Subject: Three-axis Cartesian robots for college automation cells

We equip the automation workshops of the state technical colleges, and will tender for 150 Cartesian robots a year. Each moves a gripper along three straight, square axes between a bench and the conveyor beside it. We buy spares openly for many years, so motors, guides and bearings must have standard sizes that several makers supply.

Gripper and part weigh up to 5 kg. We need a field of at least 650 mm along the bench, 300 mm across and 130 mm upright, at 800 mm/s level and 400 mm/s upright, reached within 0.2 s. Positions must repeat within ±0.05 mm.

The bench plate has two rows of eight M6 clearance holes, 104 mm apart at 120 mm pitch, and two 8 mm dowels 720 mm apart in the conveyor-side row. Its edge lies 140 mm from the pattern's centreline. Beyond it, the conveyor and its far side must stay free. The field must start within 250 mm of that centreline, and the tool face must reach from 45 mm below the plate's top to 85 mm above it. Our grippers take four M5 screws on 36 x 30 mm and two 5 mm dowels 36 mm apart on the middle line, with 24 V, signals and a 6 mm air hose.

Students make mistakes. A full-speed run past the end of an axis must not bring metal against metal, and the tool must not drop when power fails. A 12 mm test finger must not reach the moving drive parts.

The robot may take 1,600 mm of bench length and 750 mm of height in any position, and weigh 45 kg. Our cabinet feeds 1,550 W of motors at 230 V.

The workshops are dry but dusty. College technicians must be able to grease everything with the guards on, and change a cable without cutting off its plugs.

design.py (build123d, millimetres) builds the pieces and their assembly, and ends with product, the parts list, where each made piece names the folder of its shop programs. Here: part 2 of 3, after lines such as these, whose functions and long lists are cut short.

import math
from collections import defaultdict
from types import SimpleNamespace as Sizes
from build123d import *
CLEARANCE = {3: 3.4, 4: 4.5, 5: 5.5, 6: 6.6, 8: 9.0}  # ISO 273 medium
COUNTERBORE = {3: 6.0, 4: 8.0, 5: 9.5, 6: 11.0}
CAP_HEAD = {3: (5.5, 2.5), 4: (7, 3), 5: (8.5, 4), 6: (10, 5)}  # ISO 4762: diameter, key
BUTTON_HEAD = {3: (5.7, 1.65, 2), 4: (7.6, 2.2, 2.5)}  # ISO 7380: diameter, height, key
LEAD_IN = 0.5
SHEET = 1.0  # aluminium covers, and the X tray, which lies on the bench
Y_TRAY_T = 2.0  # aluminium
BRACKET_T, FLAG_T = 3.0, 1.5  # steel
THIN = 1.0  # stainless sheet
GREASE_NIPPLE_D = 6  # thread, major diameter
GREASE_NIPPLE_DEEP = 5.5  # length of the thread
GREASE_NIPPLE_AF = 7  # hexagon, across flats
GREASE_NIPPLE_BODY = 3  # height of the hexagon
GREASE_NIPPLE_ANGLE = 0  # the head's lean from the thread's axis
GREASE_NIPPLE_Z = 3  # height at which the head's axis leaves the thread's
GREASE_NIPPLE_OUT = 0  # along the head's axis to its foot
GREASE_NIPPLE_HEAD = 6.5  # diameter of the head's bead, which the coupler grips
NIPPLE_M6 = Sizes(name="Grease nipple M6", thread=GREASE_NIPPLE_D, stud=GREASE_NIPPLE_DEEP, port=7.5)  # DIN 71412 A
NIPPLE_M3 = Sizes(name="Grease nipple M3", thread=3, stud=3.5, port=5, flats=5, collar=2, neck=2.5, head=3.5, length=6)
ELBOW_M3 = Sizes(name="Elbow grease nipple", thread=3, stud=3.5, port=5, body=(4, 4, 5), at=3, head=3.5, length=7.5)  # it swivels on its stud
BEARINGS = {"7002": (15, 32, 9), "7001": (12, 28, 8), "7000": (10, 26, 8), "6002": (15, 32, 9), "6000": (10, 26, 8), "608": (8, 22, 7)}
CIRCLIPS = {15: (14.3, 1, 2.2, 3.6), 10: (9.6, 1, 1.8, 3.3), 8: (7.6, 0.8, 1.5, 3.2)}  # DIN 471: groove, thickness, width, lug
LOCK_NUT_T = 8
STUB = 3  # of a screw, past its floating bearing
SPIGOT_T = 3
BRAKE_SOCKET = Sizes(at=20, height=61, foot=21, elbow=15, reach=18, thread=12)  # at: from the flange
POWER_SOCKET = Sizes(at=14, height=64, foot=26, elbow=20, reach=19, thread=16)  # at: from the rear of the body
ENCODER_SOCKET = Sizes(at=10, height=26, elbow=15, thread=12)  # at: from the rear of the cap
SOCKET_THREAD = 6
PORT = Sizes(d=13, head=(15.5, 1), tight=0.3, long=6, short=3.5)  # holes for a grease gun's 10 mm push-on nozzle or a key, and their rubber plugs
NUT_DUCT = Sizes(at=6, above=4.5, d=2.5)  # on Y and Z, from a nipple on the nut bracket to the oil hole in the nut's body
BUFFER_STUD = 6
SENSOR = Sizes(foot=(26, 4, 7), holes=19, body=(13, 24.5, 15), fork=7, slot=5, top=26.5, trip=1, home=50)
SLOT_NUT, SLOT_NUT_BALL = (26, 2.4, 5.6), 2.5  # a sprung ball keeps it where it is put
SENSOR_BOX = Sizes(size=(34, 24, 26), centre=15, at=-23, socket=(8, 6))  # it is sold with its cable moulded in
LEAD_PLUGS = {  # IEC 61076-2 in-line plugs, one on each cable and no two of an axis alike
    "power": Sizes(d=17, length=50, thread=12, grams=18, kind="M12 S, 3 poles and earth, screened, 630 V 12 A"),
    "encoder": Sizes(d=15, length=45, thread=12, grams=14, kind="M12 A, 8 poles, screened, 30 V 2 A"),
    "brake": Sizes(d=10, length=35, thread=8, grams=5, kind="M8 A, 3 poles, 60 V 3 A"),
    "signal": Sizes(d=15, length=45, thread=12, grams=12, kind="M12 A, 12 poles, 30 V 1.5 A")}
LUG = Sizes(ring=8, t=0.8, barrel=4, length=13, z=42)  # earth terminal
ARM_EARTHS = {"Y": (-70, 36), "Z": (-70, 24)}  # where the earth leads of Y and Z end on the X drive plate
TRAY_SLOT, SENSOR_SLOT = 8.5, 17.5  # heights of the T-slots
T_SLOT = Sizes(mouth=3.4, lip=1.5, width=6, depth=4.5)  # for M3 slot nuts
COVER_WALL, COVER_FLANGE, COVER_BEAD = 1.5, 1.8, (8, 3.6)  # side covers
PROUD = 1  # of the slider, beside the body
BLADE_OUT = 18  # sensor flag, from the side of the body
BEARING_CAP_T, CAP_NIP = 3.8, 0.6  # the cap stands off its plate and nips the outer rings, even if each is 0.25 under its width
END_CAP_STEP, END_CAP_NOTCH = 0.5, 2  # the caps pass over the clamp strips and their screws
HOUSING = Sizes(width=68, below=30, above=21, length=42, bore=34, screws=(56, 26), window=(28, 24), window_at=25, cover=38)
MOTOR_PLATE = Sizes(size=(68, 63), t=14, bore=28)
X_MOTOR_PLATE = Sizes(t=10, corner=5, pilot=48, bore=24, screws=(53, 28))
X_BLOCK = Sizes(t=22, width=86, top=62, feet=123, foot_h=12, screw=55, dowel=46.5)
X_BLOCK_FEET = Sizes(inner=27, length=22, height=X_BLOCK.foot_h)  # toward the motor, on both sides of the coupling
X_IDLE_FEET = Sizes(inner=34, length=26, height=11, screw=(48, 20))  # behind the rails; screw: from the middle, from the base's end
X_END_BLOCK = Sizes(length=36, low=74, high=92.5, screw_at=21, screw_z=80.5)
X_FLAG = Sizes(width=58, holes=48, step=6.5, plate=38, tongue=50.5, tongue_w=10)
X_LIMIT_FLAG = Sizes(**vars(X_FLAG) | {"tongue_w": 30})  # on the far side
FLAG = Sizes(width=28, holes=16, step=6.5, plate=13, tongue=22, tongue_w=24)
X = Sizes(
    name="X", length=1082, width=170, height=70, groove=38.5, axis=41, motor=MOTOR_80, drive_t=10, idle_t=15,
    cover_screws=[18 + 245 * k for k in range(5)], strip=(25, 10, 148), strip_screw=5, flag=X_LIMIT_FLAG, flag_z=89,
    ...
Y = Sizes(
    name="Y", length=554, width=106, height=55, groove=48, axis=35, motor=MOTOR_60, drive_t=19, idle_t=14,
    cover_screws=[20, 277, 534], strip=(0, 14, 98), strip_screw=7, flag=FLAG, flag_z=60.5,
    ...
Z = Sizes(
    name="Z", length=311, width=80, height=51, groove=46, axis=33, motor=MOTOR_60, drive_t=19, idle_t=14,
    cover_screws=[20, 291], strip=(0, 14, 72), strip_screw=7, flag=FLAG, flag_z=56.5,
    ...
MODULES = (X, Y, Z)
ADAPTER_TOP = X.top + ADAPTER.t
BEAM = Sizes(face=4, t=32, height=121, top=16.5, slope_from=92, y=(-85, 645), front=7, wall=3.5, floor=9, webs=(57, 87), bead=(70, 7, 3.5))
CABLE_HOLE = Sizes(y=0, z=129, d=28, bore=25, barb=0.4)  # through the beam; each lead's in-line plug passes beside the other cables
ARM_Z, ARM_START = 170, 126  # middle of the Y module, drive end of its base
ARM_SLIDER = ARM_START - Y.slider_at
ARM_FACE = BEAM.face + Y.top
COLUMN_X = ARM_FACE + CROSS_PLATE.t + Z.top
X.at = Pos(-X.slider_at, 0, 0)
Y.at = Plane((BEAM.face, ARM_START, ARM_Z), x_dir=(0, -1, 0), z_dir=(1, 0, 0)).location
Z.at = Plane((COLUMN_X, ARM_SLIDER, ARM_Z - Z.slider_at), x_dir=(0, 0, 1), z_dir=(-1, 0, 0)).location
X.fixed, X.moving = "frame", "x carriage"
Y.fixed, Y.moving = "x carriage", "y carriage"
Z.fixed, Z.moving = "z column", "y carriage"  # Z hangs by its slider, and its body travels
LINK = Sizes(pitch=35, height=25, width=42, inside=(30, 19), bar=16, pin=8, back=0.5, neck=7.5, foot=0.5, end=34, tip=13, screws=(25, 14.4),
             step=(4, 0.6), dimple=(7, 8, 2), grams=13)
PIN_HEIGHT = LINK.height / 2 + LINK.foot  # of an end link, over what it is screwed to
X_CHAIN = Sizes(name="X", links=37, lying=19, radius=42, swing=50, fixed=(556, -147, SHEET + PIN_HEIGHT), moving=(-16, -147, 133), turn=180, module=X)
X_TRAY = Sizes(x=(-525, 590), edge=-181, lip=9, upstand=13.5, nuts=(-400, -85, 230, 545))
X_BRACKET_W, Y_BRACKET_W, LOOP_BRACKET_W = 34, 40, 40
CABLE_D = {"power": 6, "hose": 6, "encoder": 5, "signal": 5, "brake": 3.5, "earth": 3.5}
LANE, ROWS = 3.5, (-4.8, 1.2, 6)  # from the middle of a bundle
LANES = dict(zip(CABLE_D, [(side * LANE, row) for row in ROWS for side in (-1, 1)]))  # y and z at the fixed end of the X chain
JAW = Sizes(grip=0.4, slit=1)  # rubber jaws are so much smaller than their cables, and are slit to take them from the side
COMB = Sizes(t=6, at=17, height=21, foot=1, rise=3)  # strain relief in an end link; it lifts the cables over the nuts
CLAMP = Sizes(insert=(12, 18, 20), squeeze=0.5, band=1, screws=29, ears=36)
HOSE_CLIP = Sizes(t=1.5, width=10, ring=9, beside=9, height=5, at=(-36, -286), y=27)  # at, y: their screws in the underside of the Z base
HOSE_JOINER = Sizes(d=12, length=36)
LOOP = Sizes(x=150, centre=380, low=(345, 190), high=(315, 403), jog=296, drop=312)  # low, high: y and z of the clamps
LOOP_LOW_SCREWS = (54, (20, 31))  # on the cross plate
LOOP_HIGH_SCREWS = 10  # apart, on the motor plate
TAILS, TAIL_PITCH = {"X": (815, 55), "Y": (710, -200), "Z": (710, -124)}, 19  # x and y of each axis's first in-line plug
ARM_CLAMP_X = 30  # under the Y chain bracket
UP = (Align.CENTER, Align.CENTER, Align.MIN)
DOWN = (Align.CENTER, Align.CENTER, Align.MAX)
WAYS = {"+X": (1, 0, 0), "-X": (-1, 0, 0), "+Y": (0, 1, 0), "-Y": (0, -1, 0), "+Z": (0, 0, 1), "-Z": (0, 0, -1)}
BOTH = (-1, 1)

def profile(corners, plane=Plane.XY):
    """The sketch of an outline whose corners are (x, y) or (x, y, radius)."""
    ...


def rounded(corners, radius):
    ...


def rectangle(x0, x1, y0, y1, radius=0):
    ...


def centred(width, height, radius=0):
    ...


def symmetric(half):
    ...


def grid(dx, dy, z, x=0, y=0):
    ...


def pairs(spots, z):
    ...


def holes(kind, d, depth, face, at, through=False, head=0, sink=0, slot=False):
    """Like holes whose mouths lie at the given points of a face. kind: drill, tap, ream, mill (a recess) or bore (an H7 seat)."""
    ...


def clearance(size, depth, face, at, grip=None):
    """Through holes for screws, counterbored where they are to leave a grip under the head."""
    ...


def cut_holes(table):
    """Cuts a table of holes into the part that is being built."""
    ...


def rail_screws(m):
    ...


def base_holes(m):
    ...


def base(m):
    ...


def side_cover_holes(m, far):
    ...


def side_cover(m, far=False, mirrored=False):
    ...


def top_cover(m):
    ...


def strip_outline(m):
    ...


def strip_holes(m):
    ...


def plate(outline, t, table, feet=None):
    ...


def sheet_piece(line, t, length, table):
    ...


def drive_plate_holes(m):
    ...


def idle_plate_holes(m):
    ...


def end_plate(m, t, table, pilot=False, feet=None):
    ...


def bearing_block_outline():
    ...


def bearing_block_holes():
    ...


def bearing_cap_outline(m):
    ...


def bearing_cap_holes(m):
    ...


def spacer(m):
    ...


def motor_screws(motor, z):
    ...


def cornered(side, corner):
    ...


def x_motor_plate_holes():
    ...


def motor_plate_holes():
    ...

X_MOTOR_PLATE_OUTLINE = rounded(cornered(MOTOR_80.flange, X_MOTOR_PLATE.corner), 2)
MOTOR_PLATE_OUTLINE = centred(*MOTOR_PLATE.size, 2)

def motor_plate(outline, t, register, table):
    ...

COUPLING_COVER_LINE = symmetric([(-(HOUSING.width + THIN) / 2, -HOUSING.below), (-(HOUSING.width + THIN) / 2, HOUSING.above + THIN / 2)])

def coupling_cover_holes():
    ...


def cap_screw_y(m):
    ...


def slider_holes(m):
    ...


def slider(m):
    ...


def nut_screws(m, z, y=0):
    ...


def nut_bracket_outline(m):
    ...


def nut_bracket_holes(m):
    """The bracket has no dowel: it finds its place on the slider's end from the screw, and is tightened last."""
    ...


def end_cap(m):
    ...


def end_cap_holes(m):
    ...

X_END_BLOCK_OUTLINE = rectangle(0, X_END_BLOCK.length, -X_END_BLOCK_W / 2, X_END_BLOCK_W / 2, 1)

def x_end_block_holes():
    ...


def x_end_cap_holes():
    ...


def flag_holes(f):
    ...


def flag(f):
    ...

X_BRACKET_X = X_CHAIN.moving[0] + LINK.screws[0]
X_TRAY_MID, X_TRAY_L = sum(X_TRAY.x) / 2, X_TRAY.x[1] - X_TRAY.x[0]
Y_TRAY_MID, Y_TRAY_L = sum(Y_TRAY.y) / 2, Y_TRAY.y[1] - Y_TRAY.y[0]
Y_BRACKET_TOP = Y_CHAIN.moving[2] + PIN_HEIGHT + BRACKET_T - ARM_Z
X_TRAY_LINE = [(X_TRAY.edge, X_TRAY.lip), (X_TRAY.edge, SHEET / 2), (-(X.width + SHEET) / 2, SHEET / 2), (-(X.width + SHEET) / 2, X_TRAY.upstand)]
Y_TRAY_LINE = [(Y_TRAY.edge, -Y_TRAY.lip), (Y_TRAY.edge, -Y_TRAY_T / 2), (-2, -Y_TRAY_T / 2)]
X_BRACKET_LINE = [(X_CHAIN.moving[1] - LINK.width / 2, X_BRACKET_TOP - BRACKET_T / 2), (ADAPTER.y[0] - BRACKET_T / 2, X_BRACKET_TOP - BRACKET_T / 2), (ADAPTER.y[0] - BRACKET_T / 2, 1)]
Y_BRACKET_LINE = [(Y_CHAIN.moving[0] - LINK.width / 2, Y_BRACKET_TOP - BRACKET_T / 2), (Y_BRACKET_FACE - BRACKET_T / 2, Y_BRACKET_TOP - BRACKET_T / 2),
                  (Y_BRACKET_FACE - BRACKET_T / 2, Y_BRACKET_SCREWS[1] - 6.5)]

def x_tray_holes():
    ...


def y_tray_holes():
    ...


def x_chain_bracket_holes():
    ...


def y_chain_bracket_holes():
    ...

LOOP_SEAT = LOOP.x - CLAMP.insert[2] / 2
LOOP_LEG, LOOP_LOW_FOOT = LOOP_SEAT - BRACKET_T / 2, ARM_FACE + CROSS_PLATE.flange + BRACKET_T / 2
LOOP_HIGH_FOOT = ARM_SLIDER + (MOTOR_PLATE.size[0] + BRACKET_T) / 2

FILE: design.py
LOW_BRACKET_LINE = [(LOOP_LOW_FOOT, ARM_SLIDER + LOOP_LOW_SCREWS[0] - 7), (LOOP_LOW_FOOT, LOOP.jog), (LOOP_LEG, LOOP.jog), (LOOP_LEG, LOOP.low[0] + CLAMP.insert[0] / 2)]
HIGH_BRACKET_LINE = [(COLUMN_X - Z.axis - LOOP_HIGH_SCREWS / 2 - 7, LOOP_HIGH_FOOT), (LOOP_LEG, LOOP_HIGH_FOOT), (LOOP_LEG, LOOP.high[0] + CLAMP.insert[0] / 2)]


def loop_clamp_holes(y):
    return clearance(3, BRACKET_T, "+Y", pairs([(CLAMP.screws / 2, LOOP_SEAT)], y))


def low_bracket_holes():
    y, heights = LOOP_LOW_SCREWS
    return {"screw holes": clearance(4, BRACKET_T, "+Y", [(ARM_Z + z - LOOP.low[1], LOOP_LOW_FOOT + BRACKET_T / 2, ARM_SLIDER + y) for z in heights]),
            "clamp screws": loop_clamp_holes(LOOP.low[0])}


def high_bracket_holes():
    z = ARM_Z - Z.slider_at + motor_face(Z) - MOTOR_PLATE.t / 2
    return {"screw holes": clearance(4, BRACKET_T, "+Z", [(z - LOOP.high[1], COLUMN_X - Z.axis + s * LOOP_HIGH_SCREWS / 2, LOOP_HIGH_FOOT + BRACKET_T / 2) for s in BOTH]),
            "clamp screws": loop_clamp_holes(LOOP.high[0])}


# ---------------------------------------------------------------- one function a made piece
def make_x_base(): return base(X)
def make_y_base(): return base(Y)
def make_z_base(): return base(Z)
def make_x_near_side_cover(): return side_cover(X, mirrored=True)
def make_x_far_side_cover(): return side_cover(X, far=True)
def make_y_side_cover(): return side_cover(Y)
def make_y_far_side_cover(): return side_cover(Y, far=True)
def make_z_side_cover(): return side_cover(Z)
def make_z_far_side_cover(): return side_cover(Z, far=True)
def make_x_top_cover(): return top_cover(X)
def make_y_top_cover(): return top_cover(Y)
def make_z_top_cover(): return top_cover(Z)
def make_x_clamp_strip(): return plate(strip_outline(X), SHEET, strip_holes(X))
def make_y_clamp_strip(): return plate(strip_outline(Y), SHEET, strip_holes(Y))
def make_z_clamp_strip(): return plate(strip_outline(Z), SHEET, strip_holes(Z))
def make_x_drive_plate(): return end_plate(X, X.drive_t, drive_plate_holes(X))
def make_y_drive_plate(): return end_plate(Y, Y.drive_t, drive_plate_holes(Y), pilot=True)
def make_z_drive_plate(): return end_plate(Z, Z.drive_t, drive_plate_holes(Z), pilot=True)
def make_x_idle_plate(): return end_plate(X, X.idle_t, idle_plate_holes(X), feet=X_IDLE_FEET)
def make_y_idle_plate(): return end_plate(Y, Y.idle_t, idle_plate_holes(Y))
def make_z_idle_plate(): return end_plate(Z, Z.idle_t, idle_plate_holes(Z))
def make_x_bearing_block(): return plate(bearing_block_outline(), X_BLOCK.t, bearing_block_holes(), X_BLOCK_FEET)
def make_x_bearing_cap(): return plate(bearing_cap_outline(X), BEARING_CAP_T, bearing_cap_holes(X))
def make_y_bearing_cap(): return plate(bearing_cap_outline(Y), BEARING_CAP_T, bearing_cap_holes(Y))
def make_z_bearing_cap(): return plate(bearing_cap_outline(Z), BEARING_CAP_T, bearing_cap_holes(Z))
def make_x_spacer(): return spacer(X)
def make_y_spacer(): return spacer(Y)
def make_z_spacer(): return spacer(Z)
def make_x_motor_plate(): return motor_plate(X_MOTOR_PLATE_OUTLINE, X_MOTOR_PLATE.t, X_MOTOR_PLATE.pilot, x_motor_plate_holes())
def make_motor_plate(): return motor_plate(MOTOR_PLATE_OUTLINE, MOTOR_PLATE.t, HOUSING.bore, motor_plate_holes())
def make_coupling_cover(): return sheet_piece(COUPLING_COVER_LINE, THIN, HOUSING.cover, coupling_cover_holes())
def make_x_slider(): return slider(X)
def make_y_slider(): return slider(Y)
def make_z_slider(): return slider(Z)
def make_x_nut_bracket(): return plate(nut_bracket_outline(X), X.bracket_t, nut_bracket_holes(X))
def make_y_nut_bracket(): return plate(nut_bracket_outline(Y), Y.bracket_t, nut_bracket_holes(Y))
def make_z_nut_bracket(): return plate(nut_bracket_outline(Z), Z.bracket_t, nut_bracket_holes(Z))
def make_x_end_block(): return plate(X_END_BLOCK_OUTLINE, X_END_BLOCK.high - X_END_BLOCK.low, x_end_block_holes())
def make_y_end_cap(): return end_cap(Y)
def make_z_end_cap(): return end_cap(Z)
def make_x_flag(): return flag(X_FLAG)
def make_x_limit_flag(): return flag(X_LIMIT_FLAG)
def make_flag(): return flag(FLAG)
def make_x_tray(): return sheet_piece(X_TRAY_LINE, SHEET, X_TRAY_L, x_tray_holes())
def make_y_tray(): return sheet_piece(Y_TRAY_LINE, Y_TRAY_T, Y_TRAY_L, y_tray_holes())
def make_x_chain_bracket(): return sheet_piece(X_BRACKET_LINE, BRACKET_T, X_BRACKET_W, x_chain_bracket_holes())
def make_y_chain_bracket(): return sheet_piece(Y_BRACKET_LINE, BRACKET_T, Y_BRACKET_W, y_chain_bracket_holes())
def make_lower_loop_bracket(): return sheet_piece(LOW_BRACKET_LINE, BRACKET_T, LOOP_BRACKET_W, low_bracket_holes())
def make_upper_loop_bracket(): return sheet_piece(HIGH_BRACKET_LINE, BRACKET_T, LOOP_BRACKET_W, high_bracket_holes())


# ---------------------------------------------------------------- bought: guides, screws, bearings
def rail_section(g, play=0):
    w, n, h = g.rail_w / 2 + play, g.waist / 2 + play, g.rail_h
    return symmetric([(w, -play), (w, 0.45 * h), (n, 0.58 * h), (n, 0.68 * h), (w, 0.8 * h), (w, 0.95 * h + play), (w - 0.05 * h, h + play)])


def make_rail(m):
    g = m.guide
    with BuildPart() as part:
        extrude(profile(rail_section(g), Plane.YZ), m.rail_l / 2, both=True)
        with Locations(*[(x, 0, g.rail_h) for x in rail_screws(m)]):
            CounterBoreHole(g.hole / 2, g.head / 2, g.sink)
    return part.part


def block_port(g, y):
    return Pos(g.length / 2, y, g.port_z) * Rot(0, 90, 0)


def nut_port(s):
    return Pos(s.circle / 2, 0, s.flange_t)


def make_grease_nipple_nipple():
    lean = math.radians(GREASE_NIPPLE_ANGLE)
    along = (math.sin(lean), 0, math.cos(lean))
    with BuildPart() as nipple:
        Cylinder(GREASE_NIPPLE_D / 2, GREASE_NIPPLE_DEEP, align=(Align.CENTER, Align.CENTER, Align.MAX))
        chamfer(nipple.edges().group_by(Axis.Z)[0], 0.6)
        with BuildSketch():
            RegularPolygon(GREASE_NIPPLE_AF / 2, 6, major_radius=False, rotation=30)  # a flat faces +x
        extrude(amount=GREASE_NIPPLE_BODY)
        with BuildSketch(Plane(origin=(0, 0, GREASE_NIPPLE_Z), x_dir=(along[2], 0, -along[0]), z_dir=(0, -1, 0))):  # half the head
            f = GREASE_NIPPLE_OUT
            Polygon((0, 0), (3, 0), (3, f), (2.45, f + 1.4), (2.45, f + 2.8), (GREASE_NIPPLE_HEAD / 2, f + 3.8), (GREASE_NIPPLE_HEAD / 2, f + 4.9), (1.6, f + 7.5), (0, f + 7.5), align=None)
        revolve(axis=Axis((0, 0, GREASE_NIPPLE_Z), along))
        with Locations(Plane(origin=(0, 0, GREASE_NIPPLE_Z), x_dir=(along[2], 0, -along[0]), z_dir=along).offset(GREASE_NIPPLE_OUT + 7.5)):
            Cylinder(1, 1, mode=Mode.SUBTRACT)
            with Locations((0, 0, -0.9)):
                Sphere(0.9)  # the ball that closes it
        with Locations((0, 0, -GREASE_NIPPLE_DEEP)):
            Cylinder(1.25, GREASE_NIPPLE_DEEP + GREASE_NIPPLE_Z, align=(Align.CENTER, Align.CENTER, Align.MIN), mode=Mode.SUBTRACT)
    return nipple.part


def make_small_nipple():
    n = NIPPLE_M3
    with BuildPart() as part:
        with Locations((0, 0, n.length)):
            Cylinder(n.head / 2, 0.7 * n.head, align=DOWN)
        fillet(part.edges().sort_by(Axis.Z)[-1], n.head / 3)
        Cylinder(n.neck / 2, n.length - n.head / 2, align=UP)
        with BuildSketch():
            RegularPolygon(n.flats / 2, 6, major_radius=False)
        extrude(amount=n.collar)
        Cylinder(n.thread / 2, n.stud, align=DOWN)
    return part.part


def make_elbow_nipple():
    """Its head points toward +y."""
    n = ELBOW_M3
    with BuildPart() as part:
        with Locations(Plane((0, 0, n.at), z_dir=WAYS["+Y"]).location):
            Cylinder(n.head / 2, n.length, align=UP)
        fillet(part.edges().sort_by(Axis.Y)[-1], n.head / 3)
        Box(*n.body, align=UP)
        Cylinder(n.thread / 2, n.stud, align=DOWN)
    return part.part


def make_port_plug(length):
    with BuildPart() as part:
        Cylinder((PORT.d + PORT.tight) / 2, length, align=DOWN)
        chamfer(part.edges().sort_by(Axis.Z)[0], LEAD_IN)
        Cylinder(PORT.head[0] / 2, PORT.head[1], align=UP)
    return part.part


def make_guide_block(g):
    with BuildPart() as part:
        extrude(profile(rectangle(-g.width / 2, g.width / 2, g.gap, g.height), Plane.YZ), g.steel / 2, both=True)
        extrude(profile(rectangle(0.5 - g.width / 2, g.width / 2 - 0.5, g.gap, g.height - 1), Plane.YZ), g.length / 2, both=True)  # ball returns and seals
        extrude(profile(rail_section(g, 0.03), Plane.YZ), g.length / 2, both=True, mode=Mode.SUBTRACT)
        with Locations(*grid(*g.holes, g.height)):
            Hole(g.screw / 2, g.deep)
        with Locations(*[block_port(g, y) for y in g.ports]):  # a port without a nipple stays sealed
            Cylinder(g.nipple.thread / 2, g.nipple.port, align=DOWN, mode=Mode.SUBTRACT)
    return part.part


def motor_face(m):
    return m.drive_t + (X_MOTOR_PLATE.t if m is X else HOUSING.length + MOTOR_PLATE.t)


def screw_stations(m):
    """Along a screw, from the shoulder of its fixed bearings."""
    origin = m.shoulder - CAP_NIP
    lock_nut = 2 * BEARINGS[m.screw.fixed][2] + m.screw.spacer[1]
    coupling = motor_face(m) - m.motor.shaft[1] - origin - m.coupling.hub - m.coupling.discs + 0.5
    return Sizes(origin=origin, idle=-m.length - origin, lock_nut=lock_nut, journal=lock_nut + LOCK_NUT_T + 1, coupling=coupling, end=coupling + m.coupling.hub)


def make_ball_screw(m):
    s, at = m.screw, screw_stations(m)
    journal, (stub, _, width) = BEARINGS[s.fixed][0] / 2, BEARINGS[s.floating]
    groove, t = CIRCLIPS[stub][:2]
    clip, tip = at.idle - width, at.idle - width - STUB
    side = [(0, tip), (stub / 2 - LEAD_IN, tip), (stub / 2, tip + LEAD_IN), (stub / 2, clip - t - 0.1), (groove / 2, clip - t - 0.1),
            (groove / 2, clip), (stub / 2, clip), (stub / 2, at.idle), (s.d / 2 - 0.8, at.idle), (s.d / 2, at.idle + 0.8), (s.d / 2, 0),
            (journal, 0), (journal, at.journal - LEAD_IN), (journal - LEAD_IN, at.journal), (s.end / 2, at.journal),
            (s.end / 2, at.end - LEAD_IN), (s.end / 2 - LEAD_IN, at.end), (0, at.end)]
    with BuildPart() as part:
        revolve(profile(side, Plane.XZ), Axis.Z)
    return part.part


def make_ball_nut(m):
    s = m.screw
    with BuildPart() as part:
        Cylinder(s.flange_d / 2, s.flange_t, align=UP)
        Box(s.flange_d, s.flats, s.flange_t, align=UP, mode=Mode.INTERSECT)
        Cylinder(s.nut_d / 2 - 0.01, s.nut_l - s.flange_t, align=DOWN)  # g6
        chamfer(part.edges().sort_by(Axis.Z)[0], LEAD_IN)
        Hole(s.d / 2)
        if m is X:
            with Locations(nut_port(s)):
                Cylinder(NIPPLE_M6.thread / 2, NIPPLE_M6.port, align=DOWN, mode=Mode.SUBTRACT)
        else:
            with Locations(Plane((0, NUT_DUCT.above, NUT_DUCT.at - m.bracket_t), z_dir=(m.nut_side, 0, 0)).location):
                Cylinder(NUT_DUCT.d / 2, s.nut_d, align=UP, mode=Mode.SUBTRACT)
        cut_holes({"flange": clearance(s.bolt, s.flange_t, "+Z", nut_screws(m, s.flange_t))})
    return part.part


def make_bearing_ring(number, outer):
    bore, outside, width = BEARINGS[number]
    race = bore + 0.32 * (outside - bore)  # balls and cage are part of the outer ring
    with BuildPart() as part:
        Cylinder((outside if outer else race) / 2, width, align=UP)
        if outer:
            chamfer(part.edges().filter_by(GeomType.CIRCLE), 0.3)
        Hole((race + 0.04 if outer else bore) / 2)
    return part.part


def make_circlip(m):
    groove, t, width, lug = CIRCLIPS[BEARINGS[m.screw.floating][0]]
    with BuildPart() as part:
        with BuildSketch():
            with Locations((0, 0.2 * width)):
                Circle(groove / 2 + 0.8 * width)
            with Locations((0, -groove / 2)):
                RectangleRounded(2.6 * lug, 1.6 * lug, 1)
            Circle(groove / 2, mode=Mode.SUBTRACT)
            Rectangle(0.7 * lug, groove, align=(Align.CENTER, Align.MAX), mode=Mode.SUBTRACT)
            with Locations(*[(s * 0.8 * lug, -groove / 2 - 0.3 * lug) for s in BOTH]):
                Circle(0.2 * lug, mode=Mode.SUBTRACT)
        extrude(amount=t)
    return part.part


def make_lock_nut(m):
    d, flats = m.screw.lock_nut
    with BuildPart() as part:
        Cylinder(d / 2, LOCK_NUT_T, align=UP)
        Box(flats, flats, LOCK_NUT_T, align=UP, mode=Mode.INTERSECT)
        Hole(BEARINGS[m.screw.fixed][0] / 2)
    return part.part


def coupling_screws(c):
    return [(c.bolt_at, c.seat, z) for z in (c.hub / 2, 1.5 * c.hub + c.discs)]


def make_coupling(m):
    c = m.coupling
    with BuildPart() as part:
        Cylinder(c.d / 2 - 2, 2 * c.hub + c.discs, align=UP)  # the disc pack
        with Locations((0, 0, 0), (0, 0, c.hub + c.discs)):
            Cylinder(c.d / 2, c.hub, align=UP)
            Box(c.d, 1, c.hub, align=(Align.MIN, Align.CENTER, Align.MIN), mode=Mode.SUBTRACT)  # clamping slits
        Hole(m.screw.end / 2)
        with Locations((0, 0, c.hub)):
            Cylinder(m.motor.shaft[0] / 2, c.hub + c.discs, align=UP, mode=Mode.SUBTRACT)
        with Locations(*[Plane(p, z_dir=WAYS["+Y"]).location for p in coupling_screws(c)]):
            Cylinder(COUNTERBORE[c.bolt[0]] / 2, c.d, align=UP, mode=Mode.SUBTRACT)
            Cylinder(CLEARANCE[c.bolt[0]] / 2, c.seat, align=DOWN, mode=Mode.SUBTRACT)
            Hole(c.bolt[0] / 2)
    return part.part


def make_buffer(b):
    with BuildPart() as part:
        Cylinder(b.d / 2, b.length, align=UP)
        fillet(part.edges().sort_by(Axis.Z)[-1], 1)
        Cylinder(b.stud / 2, BUFFER_STUD, align=DOWN)
    return part.part


def make_standoff(b):
    with BuildPart() as part:
        with BuildSketch():
            RegularPolygon(b.d / 2, 6)
        extrude(amount=b.post)
        Cylinder(b.stud / 2, BUFFER_STUD, align=DOWN)
        cut_holes({"thread": holes("drill", b.stud, BUFFER_STUD + 1.5, "+Z", [(0, 0, b.post)])})
    return part.part


# ---------------------------------------------------------------- bought: motors (flange on z = 0, sockets toward +y) and electrics
def socket_mouths(motor):
    """Where each plug seats, with z out of the socket."""
    b, p, e = BRAKE_SOCKET, POWER_SOCKET, ENCODER_SOCKET
    return {"power": Pos(0, p.height, motor.length - p.at + p.reach),
            "encoder": Pos(0, e.height, motor.length + motor.cap[1] - e.at) * Rot(-90, 0, 0),
            "brake": Pos(0, b.height, b.at + b.reach)}


def rotor_sizes(motor):
    return 0.55 * motor.body, 0.5 * motor.length, 0.3 * motor.length  # diameter, length, start


def make_motor(motor):
    half, notch = motor.body / 2, motor.circle / math.sqrt(8) - COUNTERBORE[motor.bolt] / 2
    quarter = [(half, notch, 1.5), (notch, notch, 4), (notch, half, 1.5)]
    section = symmetric([(x, -y, r) for x, y, r in reversed(quarter)] + quarter)
    rotor_d, rotor_l, rotor_at = rotor_sizes(motor)
    mouths = socket_mouths(motor)
    with BuildPart() as part:
        Cylinder(motor.cap[0] / 2, motor.length + motor.cap[1], align=UP)  # encoder cap
        fillet(part.edges().sort_by(Axis.Z)[-1], 2)
        extrude(profile(rounded(cornered(motor.flange, motor.flange / 16), 2)), motor.flange_t, dir=WAYS["+Z"])
        extrude(profile(section), motor.length - 8, dir=WAYS["+Z"])
        extrude(profile(rounded(cornered(motor.body - 2, 18.5), 12), Plane.XY.offset(motor.length)), 8, dir=WAYS["-Z"])  # rear shield
        Cylinder(motor.spigot / 2 - 0.01, SPIGOT_T, align=DOWN)  # h7
        cut_holes({"flange": clearance(motor.bolt, motor.flange_t, "+Z", motor_screws(motor, motor.flange_t))})
        with Locations((-half, 4, 0.53 * motor.length)):  # rating plates
            Box(0.6, 28, 44)
            with Locations((0, -18, 0)):
                Box(0.6, 7, 26)
        for socket, z in ((BRAKE_SOCKET, BRAKE_SOCKET.at), (POWER_SOCKET, motor.length - POWER_SOCKET.at)):
            seat = Plane((0, half - 2, z), x_dir=WAYS["+X"], z_dir=WAYS["+Y"])
            extrude(profile(centred(socket.foot, socket.foot, 3), seat), socket.height - half - 12, dir=WAYS["+Y"])
            extrude(profile(centred(socket.elbow, socket.elbow, 3), seat), socket.height + socket.elbow / 2 - half + 2, dir=WAYS["+Y"])
            with Locations((0, socket.height, z)):
                Cylinder(socket.elbow / 2 - 0.3, socket.reach, align=UP)
        with Locations(mouths["encoder"]):
            Cylinder(ENCODER_SOCKET.elbow / 2, 15, align=DOWN)
        for name, socket in (("power", POWER_SOCKET), ("encoder", ENCODER_SOCKET), ("brake", BRAKE_SOCKET)):
            with Locations(mouths[name]):
                Cylinder(socket.thread / 2, SOCKET_THREAD, align=UP)
        with Locations((0, 0, -SPIGOT_T)):
            Cylinder(motor.shaft[0] / 2 + 0.03, motor.length + SPIGOT_T + 1, align=UP, mode=Mode.SUBTRACT)
        with Locations((0, 0, rotor_at - 0.5)):
            Cylinder(rotor_d / 2 + 0.5, rotor_l + 1, align=UP, mode=Mode.SUBTRACT)
    return part.part


def make_motor_rotor(motor):
    rotor_d, rotor_l, rotor_at = rotor_sizes(motor)
    with BuildPart() as part:
        with Locations((0, 0, -motor.shaft[1])):
            Cylinder(motor.shaft[0] / 2, motor.shaft[1] + motor.length, align=UP)
        chamfer(part.edges().sort_by(Axis.Z)[0], LEAD_IN)
        with Locations((0, 0, rotor_at)):
            Cylinder(rotor_d / 2, rotor_l, align=UP)
    return part.part


def make_plug(plug):
    with BuildPart() as part:
        Cylinder(plug.d / 2, plug.length, align=UP)
        fillet(part.edges().sort_by(Axis.Z)[-1], 2)
        Cylinder(plug.thread / 2, SOCKET_THREAD + 1, align=UP, mode=Mode.SUBTRACT)
    return part.part


def make_lead_plug(plug):
    """Its cable enters at the origin; a sleeve, the grip, the locking ring and the threaded nose follow along z."""
    r, nose, end = plug.d / 2, plug.thread / 2, plug.length
    side = [(0, 0), (0.55 * r, 0), (0.7 * r, 0.2 * end), (r, 0.25 * end), (r, 0.6 * end), (nose, 0.6 * end), (nose, 0.62 * end), (r, 0.62 * end),
            (r, 0.8 * end), (nose, 0.8 * end), (nose, end), (nose - 1.2, end), (nose - 1.2, 0.82 * end), (0, 0.82 * end)]
    with BuildPart() as part:
        revolve(profile(side, Plane.XZ), Axis.Z)
        with Locations((nose - 1.4, 0, end)):  # key
            Box(1.2, 1.2, 0.2 * end, align=DOWN)
    return part.part


def make_sensor():
    """Its foot lies on y = 0, and its fork opens toward +z."""
    s, outward = SENSOR, (Align.CENTER, Align.MIN, Align.CENTER)
    with BuildPart() as part:
        Box(*s.foot, align=outward)
        Box(*s.body, align=outward)
        with Locations(*[(0, BLADE_OUT + k * (s.slot / 2 + 2), 0) for k in BOTH]):
            Box(s.fork, 4, s.top, align=UP)
        cut_holes({"screws": clearance(3, s.foot[1], "+Y", pairs([(s.holes / 2, s.foot[1])], 0))})
    return part.part


def make_slot_nut():
    with BuildPart() as part:
        Box(*SLOT_NUT, align=(Align.CENTER, Align.MAX, Align.CENTER))
        with Locations((0, T_SLOT.lip - T_SLOT.depth + SLOT_NUT_BALL / 2, 0)):
            Sphere(SLOT_NUT_BALL / 2)
        cut_holes({"threads": holes("tap", 3, SLOT_NUT[1], "+Y", pairs([(SENSOR.holes / 2, 0)], 0), True)})
    return part.part


def make_junction_box(tool_socket=False):
    box, (length, depth, height) = SENSOR_BOX, SENSOR_BOX.size
    with BuildPart() as part:
        extrude(profile(rectangle(-length / 2, length / 2, box.centre - height / 2, box.centre + height / 2, 3), Plane.XZ), depth, dir=WAYS["+Y"])
        cut_holes({"screws": clearance(3, depth, "+Y", pairs([(SENSOR.holes / 2, depth)], SENSOR_SLOT), grip=SENSOR.foot[1])})
        if tool_socket:
            with Locations((0, depth / 2, box.centre - height / 2)):
                Cylinder(box.socket[0] / 2 + 1, box.socket[1], align=DOWN)
                Cylinder(box.socket[0] / 2, box.socket[1], align=DOWN, mode=Mode.SUBTRACT)
    return part.part


def make_earth_lug():
    """Its screw stands at the origin, and its barrel points toward +x."""
    with BuildPart() as part:
        Cylinder(LUG.ring / 2, LUG.t, align=UP)
        Box(LUG.length, LUG.barrel - 1, LUG.t, align=(Align.MIN, Align.CENTER, Align.MIN))
        with Locations(Plane((LUG.length, 0, (LUG.barrel + LUG.t) / 2), z_dir=WAYS["+X"]).location):
            Cylinder(LUG.barrel / 2, LUG.length / 2, align=DOWN)
        Hole(CLEARANCE[4] / 2)
    return part.part


def cut_jaws(y, z, way=1):
    """Cuts the jaws of one bundle, along x, into the part that is being built; way is -1 if the thick cables lie on top."""
    for name, (across, up) in LANES.items():
        with Locations(Plane((0, y + across, z + way * up), z_dir=WAYS["+X"]).location):
            Cylinder((CABLE_D[name] - JAW.grip) / 2, LINK.end, mode=Mode.SUBTRACT)
    with Locations(*[(0, y + s * LANE, z + min(way * row for row in ROWS)) for s in BOTH]):
        Box(LINK.end, JAW.slit, LINK.height, align=UP, mode=Mode.SUBTRACT)


def make_clamp_insert():
    with BuildPart() as part:
        Box(*CLAMP.insert)
        fillet(part.edges().filter_by(Axis.X), CLAMP.band)
        cut_jaws(0, 0)
    return part.part


def clamp_saddle_holes():
    return {"screws": clearance(3, CLAMP.band, "+Z", [(0, s * CLAMP.screws / 2, CLAMP.band) for s in BOTH])}


def make_clamp_saddle():
    c, (length, width, height) = CLAMP, CLAMP.insert
    line = symmetric([(-c.ears / 2, c.band / 2), (-(width + c.band) / 2, c.band / 2), (-(width + c.band) / 2, height - c.squeeze + c.band / 2)])
    return sheet_piece(line, c.band, length, clamp_saddle_holes())


def make_cable_bush():
    with BuildPart() as part:
        Cylinder(CABLE_HOLE.d / 2 - 0.1, BEAM.t + 0.4, align=DOWN)
        with Locations((0, 0, -BEAM.t - 0.4)):  # barbs on four fingers
            Cone(CABLE_HOLE.d / 2 - LEAD_IN, CABLE_HOLE.d / 2 + CABLE_HOLE.barb, 2, align=DOWN)
            with PolarLocations(0, 2, angular_range=180):
                Box(CABLE_HOLE.d + 2, 2, 20, mode=Mode.SUBTRACT)
        Cylinder(CABLE_HOLE.d / 2 + 2, 1.5, align=UP)
        Hole(CABLE_HOLE.bore / 2)
    return part.part


def make_hose_clip():
    """Its screw stands at the origin, and the hose is pressed in from above and runs along x."""
    c = HOSE_CLIP
    with BuildPart() as part:
        with Locations((0, c.beside, 0)):
            Box(c.width, c.beside + 4, c.t, align=(Align.CENTER, Align.MAX, Align.MIN))
        with Locations(Plane((0, c.beside, c.height), z_dir=WAYS["+X"]).location):
            Cylinder(c.ring / 2, c.width)
            Cylinder((CABLE_D["hose"] - JAW.grip) / 2, c.width, mode=Mode.SUBTRACT)
        with Locations((0, c.beside, c.height)):
            Box(c.width, 4, c.ring, align=UP, mode=Mode.SUBTRACT)
        Hole(CLEARANCE[3] / 2)
    return part.part


def make_hose_joiner():
    """The robot's hose enters at the origin; the other end is open for the supply."""
    j = HOSE_JOINER
    with BuildPart() as part:
        Cylinder(j.d / 2, j.length, align=UP)
        chamfer(part.edges().filter_by(GeomType.CIRCLE), LEAD_IN)
        with Locations((0, 0, j.length)):
            Cylinder(CABLE_D["hose"] / 2, j.length / 2 - 1, align=DOWN, mode=Mode.SUBTRACT)
    return part.part


def make_chain_link(kind):
    """A link runs along x from its eyes to its pins, with the outside of the loop toward -z. kind: link, fixed or moving (the end links)."""
    k, r, play = LINK, LINK.height / 2, 0.1
    inner, out = k.inside[0] / 2, k.width / 2
    middle = (inner + out) / 2
    eye, pin = {"link": (0, k.pitch), "fixed": (None, 0), "moving": (0, None)}[kind]
    way = -1 if kind == "fixed" else 1
    side = rectangle(k.neck, k.pitch - k.neck, -r, r) if kind == "link" else [(way * x, z) for x, z in ((k.neck, -r), (k.end, -r), (k.end, k.tip - r), (k.neck, r))]
    with BuildPart() as part:
        extrude(profile(side, Plane.XZ.offset(inner)), out - inner, dir=WAYS["-Y"])
        for x, toward, own, other in ((eye, 1, (middle + play, out), (inner, middle + play)), (pin, -1, (inner, middle - play), (middle - play, out))):
            if x is None:
                continue
            with BuildSketch(Plane.XZ.offset(other[0])):  # room for the neighbour's cheek
                with Locations((x, 0)):
                    Circle(r + 0.5)
            extrude(amount=other[1] - other[0], mode=Mode.SUBTRACT)
            with BuildSketch(Plane.XZ.offset(own[0])):
                with Locations((x, 0)):
                    Circle(r)
                with Locations((x + toward * k.neck / 2, 0)):
                    Rectangle(k.neck, k.height)
            extrude(amount=own[1] - own[0])
            with Locations(Plane((x, -middle + play, 0), z_dir=WAYS["-Y"]).location):
                if toward > 0:
                    Cylinder(k.pin / 2 + play, 2.2, align=UP, mode=Mode.SUBTRACT)
                    Cylinder(1, out, align=UP, mode=Mode.SUBTRACT)
                else:
                    Cylinder(k.pin / 2, 2, align=UP)
            if toward < 0:
                with BuildSketch(Plane.XZ.offset(out)):  # the side steps down toward the neighbour's cheek
                    with Locations((x, 0)):
                        Circle(r + k.step[0])
                extrude(amount=-k.step[1], mode=Mode.SUBTRACT)
        mirror(about=Plane.XZ)
        bar = (k.height - k.inside[1]) / 2
        if kind == "link":
            with Locations(*[(k.pitch / 2, 0, s * (r - bar / 2)) for s in BOTH]):
                Box(k.bar, 2 * (inner - 2 * play), bar)
                Box(k.pitch - k.height - 1.5, 2 * inner, bar)
            with Locations(*[(k.pitch / 2, y, z) for y, z, _ in grid(inner, k.height, 0)]):  # two dimples in each crossbar
                Box(*k.dimple, mode=Mode.SUBTRACT)
        else:
            with Locations((way * (k.end + r + 1) / 2, 0, -PIN_HEIGHT)):
                Box(k.end - r - 1, 2 * inner, k.foot + bar, align=UP)
            with Locations(*[(way * k.screws[0], s * k.screws[1] / 2, 0) for s in BOTH]):
                Hole(CLEARANCE[3] / 2)
    return part.part


def make_strain_relief(c):
    """Its foot lies under the end link's nuts, and its comb holds each cable in a jaw of its own."""
    x, bundles = COMB.at - LINK.screws[0], [s * LINK.screws[1] / 2 for s in BOTH] if c is X_CHAIN else [0]
    front, back = x + COMB.t / 2, x - COMB.t / 2
    with BuildPart() as part:
        extrude(profile([(5, 0), (5, COMB.foot), (front, COMB.foot), (front, COMB.height), (back, COMB.height), (back, 0)], Plane.XZ), LINK.inside[0] / 2 - 0.2, both=True)
        for middle in bundles:  # frame and rubber jaws are one piece
            cut_jaws(middle, LINK.inside[1] / 2 + COMB.rise, 1 if c is X_CHAIN else -1)
        cut_holes({"screws": clearance(3, COMB.foot, "+Z", [(0, s * LINK.screws[1] / 2, COMB.foot) for s in BOTH])})
    return part.part


# ---------------------------------------------------------------- bought: fasteners
def make_cap_screw(size, length):
    head, key = CAP_HEAD[size]
    with BuildPart() as part:
        Cylinder(head / 2, size, align=UP)
        chamfer(part.edges().sort_by(Axis.Z)[-1], size / 10)
        Cylinder(size / 2, length, align=DOWN)
        with BuildSketch(Plane.XY.offset(size)):
            RegularPolygon(key / 2, 6, major_radius=False)
        extrude(amount=-0.55 * size, mode=Mode.SUBTRACT)
    return part.part


def make_button_screw(size, length):
    head, height, key = BUTTON_HEAD[size]
    with BuildPart() as part:
        Cylinder(head / 2, height, align=UP)
        fillet(part.edges().sort_by(Axis.Z)[-1], 0.85 * height)
        Cylinder(size / 2, length, align=DOWN)
        with BuildSketch(Plane.XY.offset(height)):
            RegularPolygon(key / 2, 6, major_radius=False)
        extrude(amount=-0.6 * height, mode=Mode.SUBTRACT)
    return part.part


def make_pin(d, length):
    with BuildPart() as part:
        Cylinder(d / 2, length, align=UP)
        chamfer(part.edges().filter_by(GeomType.CIRCLE), d / 10)
    return part.part


def make_stud(length):
    with BuildPart() as part:
        Cylinder(1.5, length, align=UP)
        chamfer(part.edges().sort_by(Axis.Z)[-1], 0.35)
    return part.part


def make_nut():
    with BuildPart() as part:
        with BuildSketch():
            RegularPolygon(2.75, 6, major_radius=False)
            Circle(1.5, mode=Mode.SUBTRACT)
        extrude(amount=2.4)
    return part.part


# ---------------------------------------------------------------- where each copy goes, and in which order
PLACES = defaultdict(list)
BODIES = defaultdict(list, frame=[])
STANDARD, JOINS, JOINTS, LOOPS, CABLES = {}, [], [], [], []


def point(at, *p):
    return (at * Pos(*p)).position


def heading(at, face):
    return point(at, *WAYS[face]) - at.position


def facing(at, p, face):
    return at * Plane(p, z_dir=WAYS[face]).location


def across(m, x, way=1):
    """The place of a plate that stands across a module at x."""
    return m.at * Pos(x, 0, 0) * Rot(0, 0, 90 - 90 * way) * Plane.YZ.location


def place(piece, body, *places):
    """Lists further copies of a piece, and gives their names."""
    names = [f"{piece}-{len(PLACES[piece]) + k + 1}" for k in range(len(places))]
    PLACES[piece] += places
    BODIES[body] += names
    return names


def put(names, at, face, travel):
    return {"put": names, "from": heading(at, face), "travel": travel}


def group(name, steps, at, face, travel):
    return [{"group": name, "steps": steps}, put(["@" + name], at, face, travel)]


def screws(size, length, body, at, h, button=False, lock=False):
    """The step that puts a screw into each of the holes h of the piece placed at at."""
    piece = f"{'Button' if button else 'Cap'} screw M{size}x{length}" + " with thread lock" * lock
    STANDARD[piece] = f"{'ISO7380' if button else 'ISO4762'} M{size}x{length}"
    names = place(piece, body, *[facing(at, p, h.face) * Pos(0, 0, -h.sink) for p in h.at])
    return put(names, at, h.face, length + h.sink + 2)


def seats(face, spots):
    return Sizes(face=face, at=spots, sink=0)


def dowels(length, body, at, h, host, travel=0):
    """The step that presses a dowel half way into each of the holes h of its host."""
    piece = f"Dowel {h.d}x{length}"
    STANDARD[piece] = f"ISO2338 {h.d}x{length}"
    names = place(piece, body, *[facing(at, p, h.face) * Pos(0, 0, -length / 2) for p in h.at])
    JOINS.extend([name, host, "press"] for name in names)  # m6 in H7, drawn at the nominal size
    return put(names, at, h.face, length + travel)


def slider_place(m):
    return m.at * Pos(m.slider_at, 0, 0)


def sensor_stations(m):
    """Two limit sensors just past the ends of the travel, and a home sensor inside one of them."""
    past = SENSOR.trip + m.flag.tongue_w / 2
    low, high = m.slider_at + m.travel[0] - past, m.slider_at + m.travel[1] + past
    return [low, high - SENSOR.home if m.home > 0 else low + SENSOR.home, high]


def fit_nipple(m, nipple, at):
    return put(place(nipple.name, m.moving, at), at, "+Z", nipple.port)


def fit_block_nipple(m, block, way):
    """In the port that lies toward way, the nearer wall."""
    return fit_nipple(m, m.guide.nipple, block * block_port(m.guide, way * m.guide.ports[-1]) * Rot(0, 0, 90 - 90 * way))


def fit_plugs(m, piece, host, at, table):
    steps = []
    for h in [h for name, h in table.items() if "port" in name]:
        plugs = place(piece, m.fixed, *[facing(at, p, h.face) for p in h.at])
        JOINS.extend([plug, f"{m.name} {host}-1", "press"] for plug in plugs)
        steps.append(put(plugs, at, h.face, 10))
    return steps


def fit_guides(m):
    g, n = m.guide, m.name
    steps = [{"put": place(f"{n} base", m.fixed, m.at)}]
    nuts = [m.at * Pos(x, m.width / 2 - T_SLOT.lip, SENSOR_SLOT) for x in sensor_stations(m) + [SENSOR_BOX.at]]
    if m is X:
        nuts += [Pos(x, T_SLOT.lip - m.width / 2, TRAY_SLOT) * Rot(0, 0, 180) for x in X_TRAY.nuts]
    steps.append(put(place("Slot nut", m.fixed, *nuts), m.at, "+X", m.length))
    for y in m.rails:
        rail = m.at * Pos(m.rail_at, y, m.seat)
        blocks = [slider_place(m) * Pos(0, y, m.seat) * Rot(0, 0, turn) * Pos(m.blocks / 2, 0, 0) for turn in (180, 0)]
        steps += [put(place(f"{n} rail", m.fixed, rail), m.at, "+Z", 40),
                  screws(g.screw, m.rail_bolt, m.fixed, rail, holes("drill", g.hole, g.rail_h, "+Z", [(x, 0, g.rail_h) for x in rail_screws(m)], sink=g.sink)),
                  put(place(f"{n} guide block", m.moving, *blocks), m.at, "+X", m.slider_l - m.slider_at),
                  *[fit_block_nipple(m, block, s * math.copysign(1, y)) for s, block in zip(BOTH, blocks)]]
    return steps


def fit_bearing(m, which, at, face, travel):
    rings = place(f"{m.name} {which} bearing inner", f"{m.name.lower()} screw", at) + place(f"{m.name} {which} bearing outer", m.fixed, at)
    JOINS.append([rings[0], f"{m.name} ball screw-1", "press"])  # a k5 journal, drawn at its nominal size
    return put(rings, at, face, travel)


def fit_end_plate(m, end, at, table):
    return [dowels(12, m.fixed, m.at, base_holes(m)[f"{end} plate dowels"], f"{m.name} base-1", 20), screws(4, 14, m.fixed, at, table["screw holes"])]


def fit_buffers(m, at, table, side):
    h, size, post = table["buffers"], m.buffer.d, m.buffer.post * (side == m.nut_side)
    spots = [facing(at, p, h.face) for p in h.at]
    steps = [put(place(f"Standoff {size}", m.fixed, *spots), at, h.face, 10)] if post else []
    return steps + [put(place(f"Buffer {size}", m.fixed, *[spot * Pos(0, 0, post) for spot in spots]), at, h.face, 10)]

def fit_screw(m):
    """The screw with its nut, nut bracket and bearings is built aside and laid into the base; the slider comes down over it."""
    n, s, rotor, station = m.name, m.screw, f"{m.name.lower()} screw", screw_stations(m)
    axis = across(m, station.origin) * Pos(0, m.axis, 0)
    bracket = across(m, m.slider_at + m.nut_side * m.slider_l / 2, m.nut_side)
    nut, duct = bracket * Pos(0, m.axis, m.bracket_t), nut_bracket_holes(m).get("nipple")
    holder, cap, width = across(m, m.shoulder), axis * Pos(0, 0, -BEARING_CAP_T), BEARINGS[s.fixed][2]
    name, table = ("X bearing block", bearing_block_holes()) if m is X else (f"{n} drive plate", drive_plate_holes(m))
    floating = axis * Pos(0, 0, station.idle - BEARINGS[s.floating][2])
    steps = [{"put": place(f"{n} ball screw", rotor, axis) + place(f"{n} ball nut", m.moving, nut)},
             put(place(f"{n} nut bracket", m.moving, bracket), bracket, "-Z", m.length),
             screws(s.bolt, 18 if m is X else 16, m.moving, nut, seats("+Z", nut_screws(m, s.flange_t))),
             fit_nipple(m, NIPPLE_M3, facing(bracket, duct.at[0], duct.face)) if duct else fit_nipple(m, NIPPLE_M6, nut * nut_port(s)),
             *group(f"{n} fixed support", [
                 {"put": place(name, m.fixed, holder)},
                 fit_bearing(m, "fixed", axis * Pos(0, 0, width), "-Z", 25),
                 fit_bearing(m, "fixed", axis, "-Z", 25),
                 put(place(f"{n} bearing cap", m.fixed, cap), cap, "-Z", 10),
                 screws(m.cap_screws[0], 12, m.fixed, cap, bearing_cap_holes(m)["screw holes"]),
                 *fit_buffers(m, holder, table, 1)], axis, "+Z", 80),
             put(place(f"{n} spacer", rotor, axis * Pos(0, 0, 2 * width)), axis, "+Z", 40),
             put(place(f"{n} lock nut", rotor, axis * Pos(0, 0, station.lock_nut)), axis, "+Z", 35),
             fit_bearing(m, "floating", floating, "-Z", 15),
             put(place(f"{n} circlip", rotor, floating * Rot(0, 180, 0)), axis, "-Z", 6)]
    JOINS.append([f"{n} circlip-1", f"{n} ball screw-1", "snap"])
    steps = group(f"{n} screw set", steps, m.at, "+Z", 80)
    if m is X:
        steps = [dowels(12, m.fixed, m.at, base_holes(m)["bearing block dowels"], "X base-1"), *steps, screws(6, 20, m.fixed, holder, table["screw holes"])]
    else:
        steps += fit_end_plate(m, "drive", holder, table)
    steps.append(put(place(f"{n} slider", m.moving, slider_place(m)), m.at, "+Z", 60))
    steps += [screws(m.guide.screw, m.block_bolt, m.moving, slider_place(m), h) for key, h in slider_holes(m).items() if "block" in key]
    steps.append(screws(*m.bracket_bolt, m.moving, bracket, nut_bracket_holes(m)["screw holes"]))
    idle = across(m, -m.length - m.idle_t)
    end = group(f"{n} idle end", [{"put": place(f"{n} idle plate", m.fixed, idle)}, *fit_buffers(m, idle, idle_plate_holes(m), -1)], m.at, "-X", 40)
    pins, bolts = fit_end_plate(m, "idle", idle, idle_plate_holes(m))
    feet = [screws(6, 20, m.fixed, idle, idle_plate_holes(m)["foot screws"])] if m is X else []
    return [*steps, pins, *end, bolts, *feet, *fit_plugs(m, "Port plug", "idle plate", idle, idle_plate_holes(m)), *fit_plugs(m, "Port plug", "base", m.at, base_holes(m))]


def motor_place(m):
    return across(m, motor_face(m)) * Pos(0, m.axis, 0)


def fit_motor(m):
    n, rotor, station, motor = m.name, f"{m.name.lower()} screw", screw_stations(m), motor_place(m)
    coupling = across(m, station.origin + station.coupling) * Pos(0, m.axis, 0)
    outside = across(m, m.drive_t) * Pos(0, m.axis, 0)
    steps = [put(place(f"{n} coupling", rotor, coupling), m.at, "+X", 45)]
    if m is X:
        end = across(m, 0)
        steps += group("X drive end", [{"put": place("X drive plate", m.fixed, end)},
                                       put(place("X motor plate", m.fixed, outside), m.at, "+X", 10),
                                       screws(5, 16, m.fixed, end, seats("-Z", grid(*X_MOTOR_PLATE.screws, 0, y=m.axis)))], m.at, "+X", 30)
        steps += fit_end_plate(m, "drive", end, drive_plate_holes(m)) + fit_plugs(m, "Port plug", "drive plate", end, drive_plate_holes(m))
    else:
        flange = outside * Pos(0, 0, HOUSING.length)
        steps += [put(place("Coupling housing", m.fixed, outside), m.at, "+X", 50),
                  put(place("Motor plate", m.fixed, flange), m.at, "+X", 10),
                  screws(4, 55, m.fixed, flange, motor_plate_holes()["screw holes"])]
    steps += [put(place(f"{n} motor", m.fixed, motor) + place(f"{n} motor rotor", rotor, motor), m.at, "+X", 45),
              screws(m.motor.bolt, 16, m.fixed, motor, seats("+Z", motor_screws(m.motor, m.motor.flange_t))) | {"travel": m.motor.length + 16},
              screws(*m.coupling.bolt, rotor, coupling, seats("+Y", coupling_screws(m.coupling)), lock=True) | {"travel": 45}]
    JOINS.extend([f"{n} coupling-1", f"{n} {shaft}-1", "clamp"] for shaft in ("ball screw", "motor rotor"))
    if m is not X:
        cover = m.at * Pos(m.drive_t + HOUSING.cover / 2, 0, m.axis)
        steps.append(put(place("Coupling cover", m.fixed, cover), m.at, "+Z", 70))
        steps += [screws(3, 6, m.fixed, cover, h, button=True) for h in coupling_cover_holes().values()]
        steps.append(screws(3, 6, m.fixed, across(m, 0), drive_plate_holes(m)["tool earth screw"], button=True))
    plugs = {"power": "Power plug", "encoder": "Signal plug", "brake": "Brake plug"}  # each is coded to fit its own socket only
    for name, mouth in socket_mouths(m.motor).items():
        steps.append(put(place(plugs[name], m.fixed, motor * mouth), motor * mouth, "+Z", 10))
    return steps


def fit_covers(m):
    n, middle, steps = m.name, m.at * Pos(-m.length / 2, 0, 0), []
    near, far = "X near side cover" if m is X else f"{n} side cover", f"{n} far side cover"
    steps += [put(place(near, m.fixed, middle if m is X else middle * Rot(0, 0, 180)), m.at, "-Y", 30),
              put(place(far, m.fixed, middle), m.at, "+Y", 30),
              *fit_plugs(m, "Cover plug", "far side cover", middle, side_cover_holes(m, far=True)),
              screws(3, 6, m.fixed, m.at * Pos(0, 0, COVER_FLANGE), base_holes(m)["side cover screws"]) | {"travel": m.height},
              put(place(f"{n} top cover", m.fixed, middle * Pos(0, 0, m.height - SHEET)), m.at, "+Z", 45)]
    for turn in (0, 180):
        strip = middle * Rot(0, 0, turn) * Pos(m.length / 2, 0, m.height)
        steps += [put(place(f"{n} clamp strip", m.fixed, strip), m.at, "+Z", 20), screws(3, 8, m.fixed, strip, strip_holes(m)["screw holes"], button=True)]
        cap = slider_place(m) * Rot(0, 0, turn) * Pos(m.slider_l / 2, 0, m.head + END_CAP_STEP * (m is not X))
        if m is X:
            for side in BOTH:
                block = cap * Pos(0, side * cap_screw_y(m), X_END_BLOCK.low - m.head)
                steps += [put(place("X end block", m.moving, block), m.at, "+Z", 30), screws(3, 12, m.moving, block, x_end_block_holes()["screw hole"])]
        steps.append(put(place(f"{n} end cap", m.moving, cap), m.at, "+Z", 30))
        if m is X:
            steps += [screws(3, 8, m.moving, cap, h, button=True) for h in x_end_cap_holes().values()]
        else:
            steps.append(screws(3, 12, m.moving, cap, end_cap_holes(m)["screw holes"]))
    return steps + [dowels(10, m.moving, slider_place(m), slider_holes(m)["table dowels"], f"{n} slider-1")]


def lug_place(m):
    return m.at * Plane((m.drive_t / 2, m.width / 2, LUG.z), x_dir=WAYS["+X"], z_dir=WAYS["+Y"]).location


def base_lug_place(m):
    return X.at * Plane((X.drive_t, *ARM_EARTHS[m.name]), x_dir=WAYS["-Y"], z_dir=WAYS["+X"]).location


def fit_lug(body, at):
    return [put(place("Earth lug", body, at), at, "+Z", 20), screws(4, 6, body, at, seats("+Z", [(0, 0, LUG.t)]))]


def fit_sensors(m):
    box, side = SENSOR_BOX, m.at * Pos(0, m.width / 2, 0)
    spots = [(x + s * SENSOR.holes / 2, SENSOR.foot[1], SENSOR_SLOT) for x in sensor_stations(m) + [box.at] for s in BOTH]
    steps = [put(place("Slot sensor", m.fixed, *[side * Pos(x, 0, SENSOR_SLOT) for x in sensor_stations(m)]), m.at, "+Y", 30),
             put(place("Tool junction box" if m is Z else "Sensor junction box", m.fixed, side * Pos(box.at, 0, 0)), m.at, "+Y", 30),
             screws(3, 8, m.fixed, side, seats("+Y", spots)) | {"travel": 40},
             *fit_lug(m.fixed, lug_place(m))]
    for piece, turn in (("X limit flag", 0), ("X flag", 180)) if m is X else (("Flag", 0),):  # the near flag of X is free for a position sensor of the user's
        at = slider_place(m) * Rot(0, 0, turn) * Pos(0, m.width / 2 + PROUD, m.flag_z)
        steps += [put(place(piece, m.moving, at), at, "+Y", 20), screws(3, 6, m.moving, at, flag_holes(m.flag)["screw holes"], button=True)]
    return steps


def fit_clamp(body, at, thick_outside, nuts=True):
    """Two screws draw a steel saddle down on a slit rubber insert; the cables run along x."""
    h, insert = clamp_saddle_holes()["screws"], at * Pos(0, 0, CLAMP.insert[2] / 2) * Rot(180 * thick_outside, 0, 0)
    steps = [put(place("Cable clamp insert", body, insert), at, "+Z", 5), put(place("Cable clamp saddle", body, at), at, "+Z", 25),
             screws(3, 10 if nuts else 5, body, at, h, button=True, lock=True)]
    if nuts:
        steps.append(put(place("Nut M3 with thread lock", body, *[facing(at, (x, y, -BRACKET_T), "-Z") for x, y, _ in h.at]), at, "-Z", 10))
    return steps


def fit_loop_bracket(piece, body, clamp, table):
    y, z = clamp
    at = Plane((0, 0, z), x_dir=WAYS["+Z"], z_dir=WAYS["+Y"]).location
    seat = Plane((LOOP_SEAT, y, z), x_dir=WAYS["+Y"], z_dir=WAYS["+X"]).location
    return [*group(f"{piece} with clamp", [{"put": place(piece, body, at)}, *fit_clamp(body, seat, thick_outside=False)], at, "+Z", 40),
            screws(4, 8, body, at, table["screw holes"], button=True, lock=True)]


def fit_hose_clips():
    """On the back of the column."""
    steps = []
    for p in base_holes(Z)["hose clip screws"].at:
        at = Z.at * Plane(p, x_dir=WAYS["+X"], z_dir=WAYS["-Z"]).location
        steps += [put(place("Hose clip", Z.fixed, at), at, "+Z", 10), screws(3, 6, Z.fixed, at, seats("+Z", [(0, 0, HOSE_CLIP.t)]), button=True)]
    return steps


def hose_end():
    """Where the air hose enters its joiner, which lies beside the plugs of the Z cables."""
    x, y = TAILS["Z"]
    return Vector(x, y + TAIL_PITCH * len(LEAD_PLUGS), HOSE_JOINER.d / 2)


def tail_end(m, name):
    """Where a cable enters its in-line plug, which lies on the bench beside the X motor and points away from the work."""
    x, y = TAILS[m.name]
    return Vector(x, y + TAIL_PITCH * list(LEAD_PLUGS).index(name), LEAD_PLUGS[name].d / 2)


def fit_lead_plugs():
    plugs = [place(f"{name.capitalize()} lead plug", X.fixed, facing(Pos(), tail_end(m, name), "+X"))[0] for m in MODULES for name in LEAD_PLUGS]
    return put(plugs + place("Hose joiner", X.fixed, facing(Pos(), hose_end(), "+X")), Pos(), "+Z", 20)


def fit_x_tray(at):
    table = x_tray_holes()
    tray, studs = place("X tray", X.fixed, at), place("Clinch stud", X.fixed, *[at * Pos(*p) for p in table["studs"].at])
    JOINS.extend([stud, tray[0], "press"] for stud in studs)  # each holds by a ribbed head that the press sinks flush into the sheet; the heads are left out
    return [*group("X tray with studs", [{"put": tray}, put(studs, at, "-Z", 12)], at, "-Y", 20), screws(3, 5, X.fixed, at, table["screw holes"], button=True)]


# ---------------------------------------------------------------- drag chains: x from the fixed pin toward the loop, z up
def solve(rising, low, high):
    for _ in range(40):
        middle = (low + high) / 2
        low, high = (middle, high) if rising(middle) < 0 else (low, middle)
    return low


def chain_place(c):
    return Pos(*c.fixed) * Rot(0, 0, c.turn)


def chain_pins(c, travel=0):
    """The pins of a chain that lies on its tray, rolls up through its bend and runs straight to the moving end, with the slider moved by travel."""
    end = point(chain_place(c).inverse(), *(Vector(c.moving) + heading(c.module.at, "+X") * travel))

    def walk(loop):
        dx, dz = end.X - loop, end.Z - c.radius
        bend = math.atan2(dz, dx) % math.tau + math.asin(min(1, c.radius / math.hypot(dx, dz)))

        def track(s):
            angle = min(max(s - loop, 0) / c.radius, bend)
            rest = s - loop - angle * c.radius
            return loop + c.radius * math.sin(angle) + rest * math.cos(angle), c.radius * (1 - math.cos(angle)) + rest * math.sin(angle)

        stations = [0]
        for _ in range(c.links):
            last = stations[-1]
            straight = last + LINK.pitch <= loop or last >= loop + bend * c.radius
            stations.append(last + LINK.pitch if straight else solve(lambda s: math.dist(track(s), track(last)) - LINK.pitch, last, last + 2 * LINK.pitch))
        return [track(s) for s in stations]

    return walk(solve(lambda loop: walk(loop)[-1][0] - end.X, max(end.X, 0), c.links * LINK.pitch - math.pi * c.radius))


def chain_headings(pins):
    """Of the fixed end, each link and the moving end, in degrees."""
    return [0] + [math.degrees(math.atan2(abs(b[1] - a[1]), b[0] - a[0])) for a, b in zip(pins, pins[1:])] + [180]


def chain_bends(c, travel=0):
    angles = chain_headings(chain_pins(c, travel))
    return [b - a for a, b in zip(angles, angles[1:])]


def chain_bodies(c):
    """Of the fixed end, each link and the moving end."""
    return [c.module.fixed] + [f"{c.name.lower()} chain link {k + 1}" for k in range(c.links)] + [c.module.moving]


def fit_chain(c):
    at, pins, bodies, bends = chain_place(c), chain_pins(c), chain_bodies(c), chain_bends(c)
    places = [at * Pos(x, 0, z) * Rot(0, -angle, 0) for (x, z), angle in zip(pins[:1] + pins, chain_headings(pins))]
    pieces = ["fixed end"] + ["link"] * c.links + ["moving end"]
    names = [place(f"{c.name} chain {piece}", body, where)[0] for piece, body, where in zip(pieces, bodies, places)]
    for k, (parent, child) in enumerate(zip(bodies, bodies[1:])):
        pin = {"at": places[k + 1].position, "axis": heading(at, "-Y")}
        if k == c.links:
            LOOPS.append({"between": [parent, child], **pin})
        else:
            JOINTS.append({"name": f"{c.name.lower()} chain {k + 1}", "type": "hinge", "on": parent, "moves": child, **pin,
                           "range": [-LINK.back - bends[k], c.swing - bends[k]], "limp": True})
    steps = [{"put": [name], "in_place": "opened"} for name in names]
    for end, body, t in ((places[0] * Rot(0, 0, 180), bodies[0], Y_TRAY_T), (places[-1], bodies[-1], BRACKET_T)):
        floor, spots = end * Pos(LINK.screws[0], 0, -LINK.inside[1] / 2), [(LINK.screws[0], s * LINK.screws[1] / 2) for s in BOTH]
        steps.append(put(place(f"{c.name} strain relief", body, floor), end, "+Z", 25))
        if body != X.fixed:
            steps.append(screws(3, 10, body, end, seats("-Z", [(*p, -PIN_HEIGHT - t) for p in spots]), button=True, lock=True))
        seat = COMB.foot - LINK.inside[1] / 2
        steps.append(put(place("Nut M3 with thread lock", body, *[end * Pos(*p, seat) for p in spots]), end, "+Z", 10))
    STANDARD["Nut M3 with thread lock"] = "ISO4032 M3"
    return steps


# ---------------------------------------------------------------- the whole robot, from the base out
ADAPTER_AT, BEAM_AT = Pos(0, 0, X.top), Pos(0, 0, ADAPTER_TOP)
CROSS_PLATE_AT = Pos(ARM_FACE, ARM_SLIDER, ARM_Z) * Plane.YZ.location
X_TRAY_AT, X_BRACKET_AT = Pos(X_TRAY_MID, 0, 0), Pos(X_BRACKET_X, 0, X.top)
Y_TRAY_AT, Y_BRACKET_AT = Pos(0, Y_TRAY_MID, ADAPTER_TOP) * Rot(0, 0, -90), Pos(0, ARM_SLIDER, ARM_Z) * Rot(0, 0, -90)
ARM_CLAMP_AT = Plane((ARM_CLAMP_X, ARM_SLIDER, ARM_Z + Y_BRACKET_TOP - BRACKET_T), x_dir=WAYS["+Y"], z_dir=WAYS["-Z"]).location
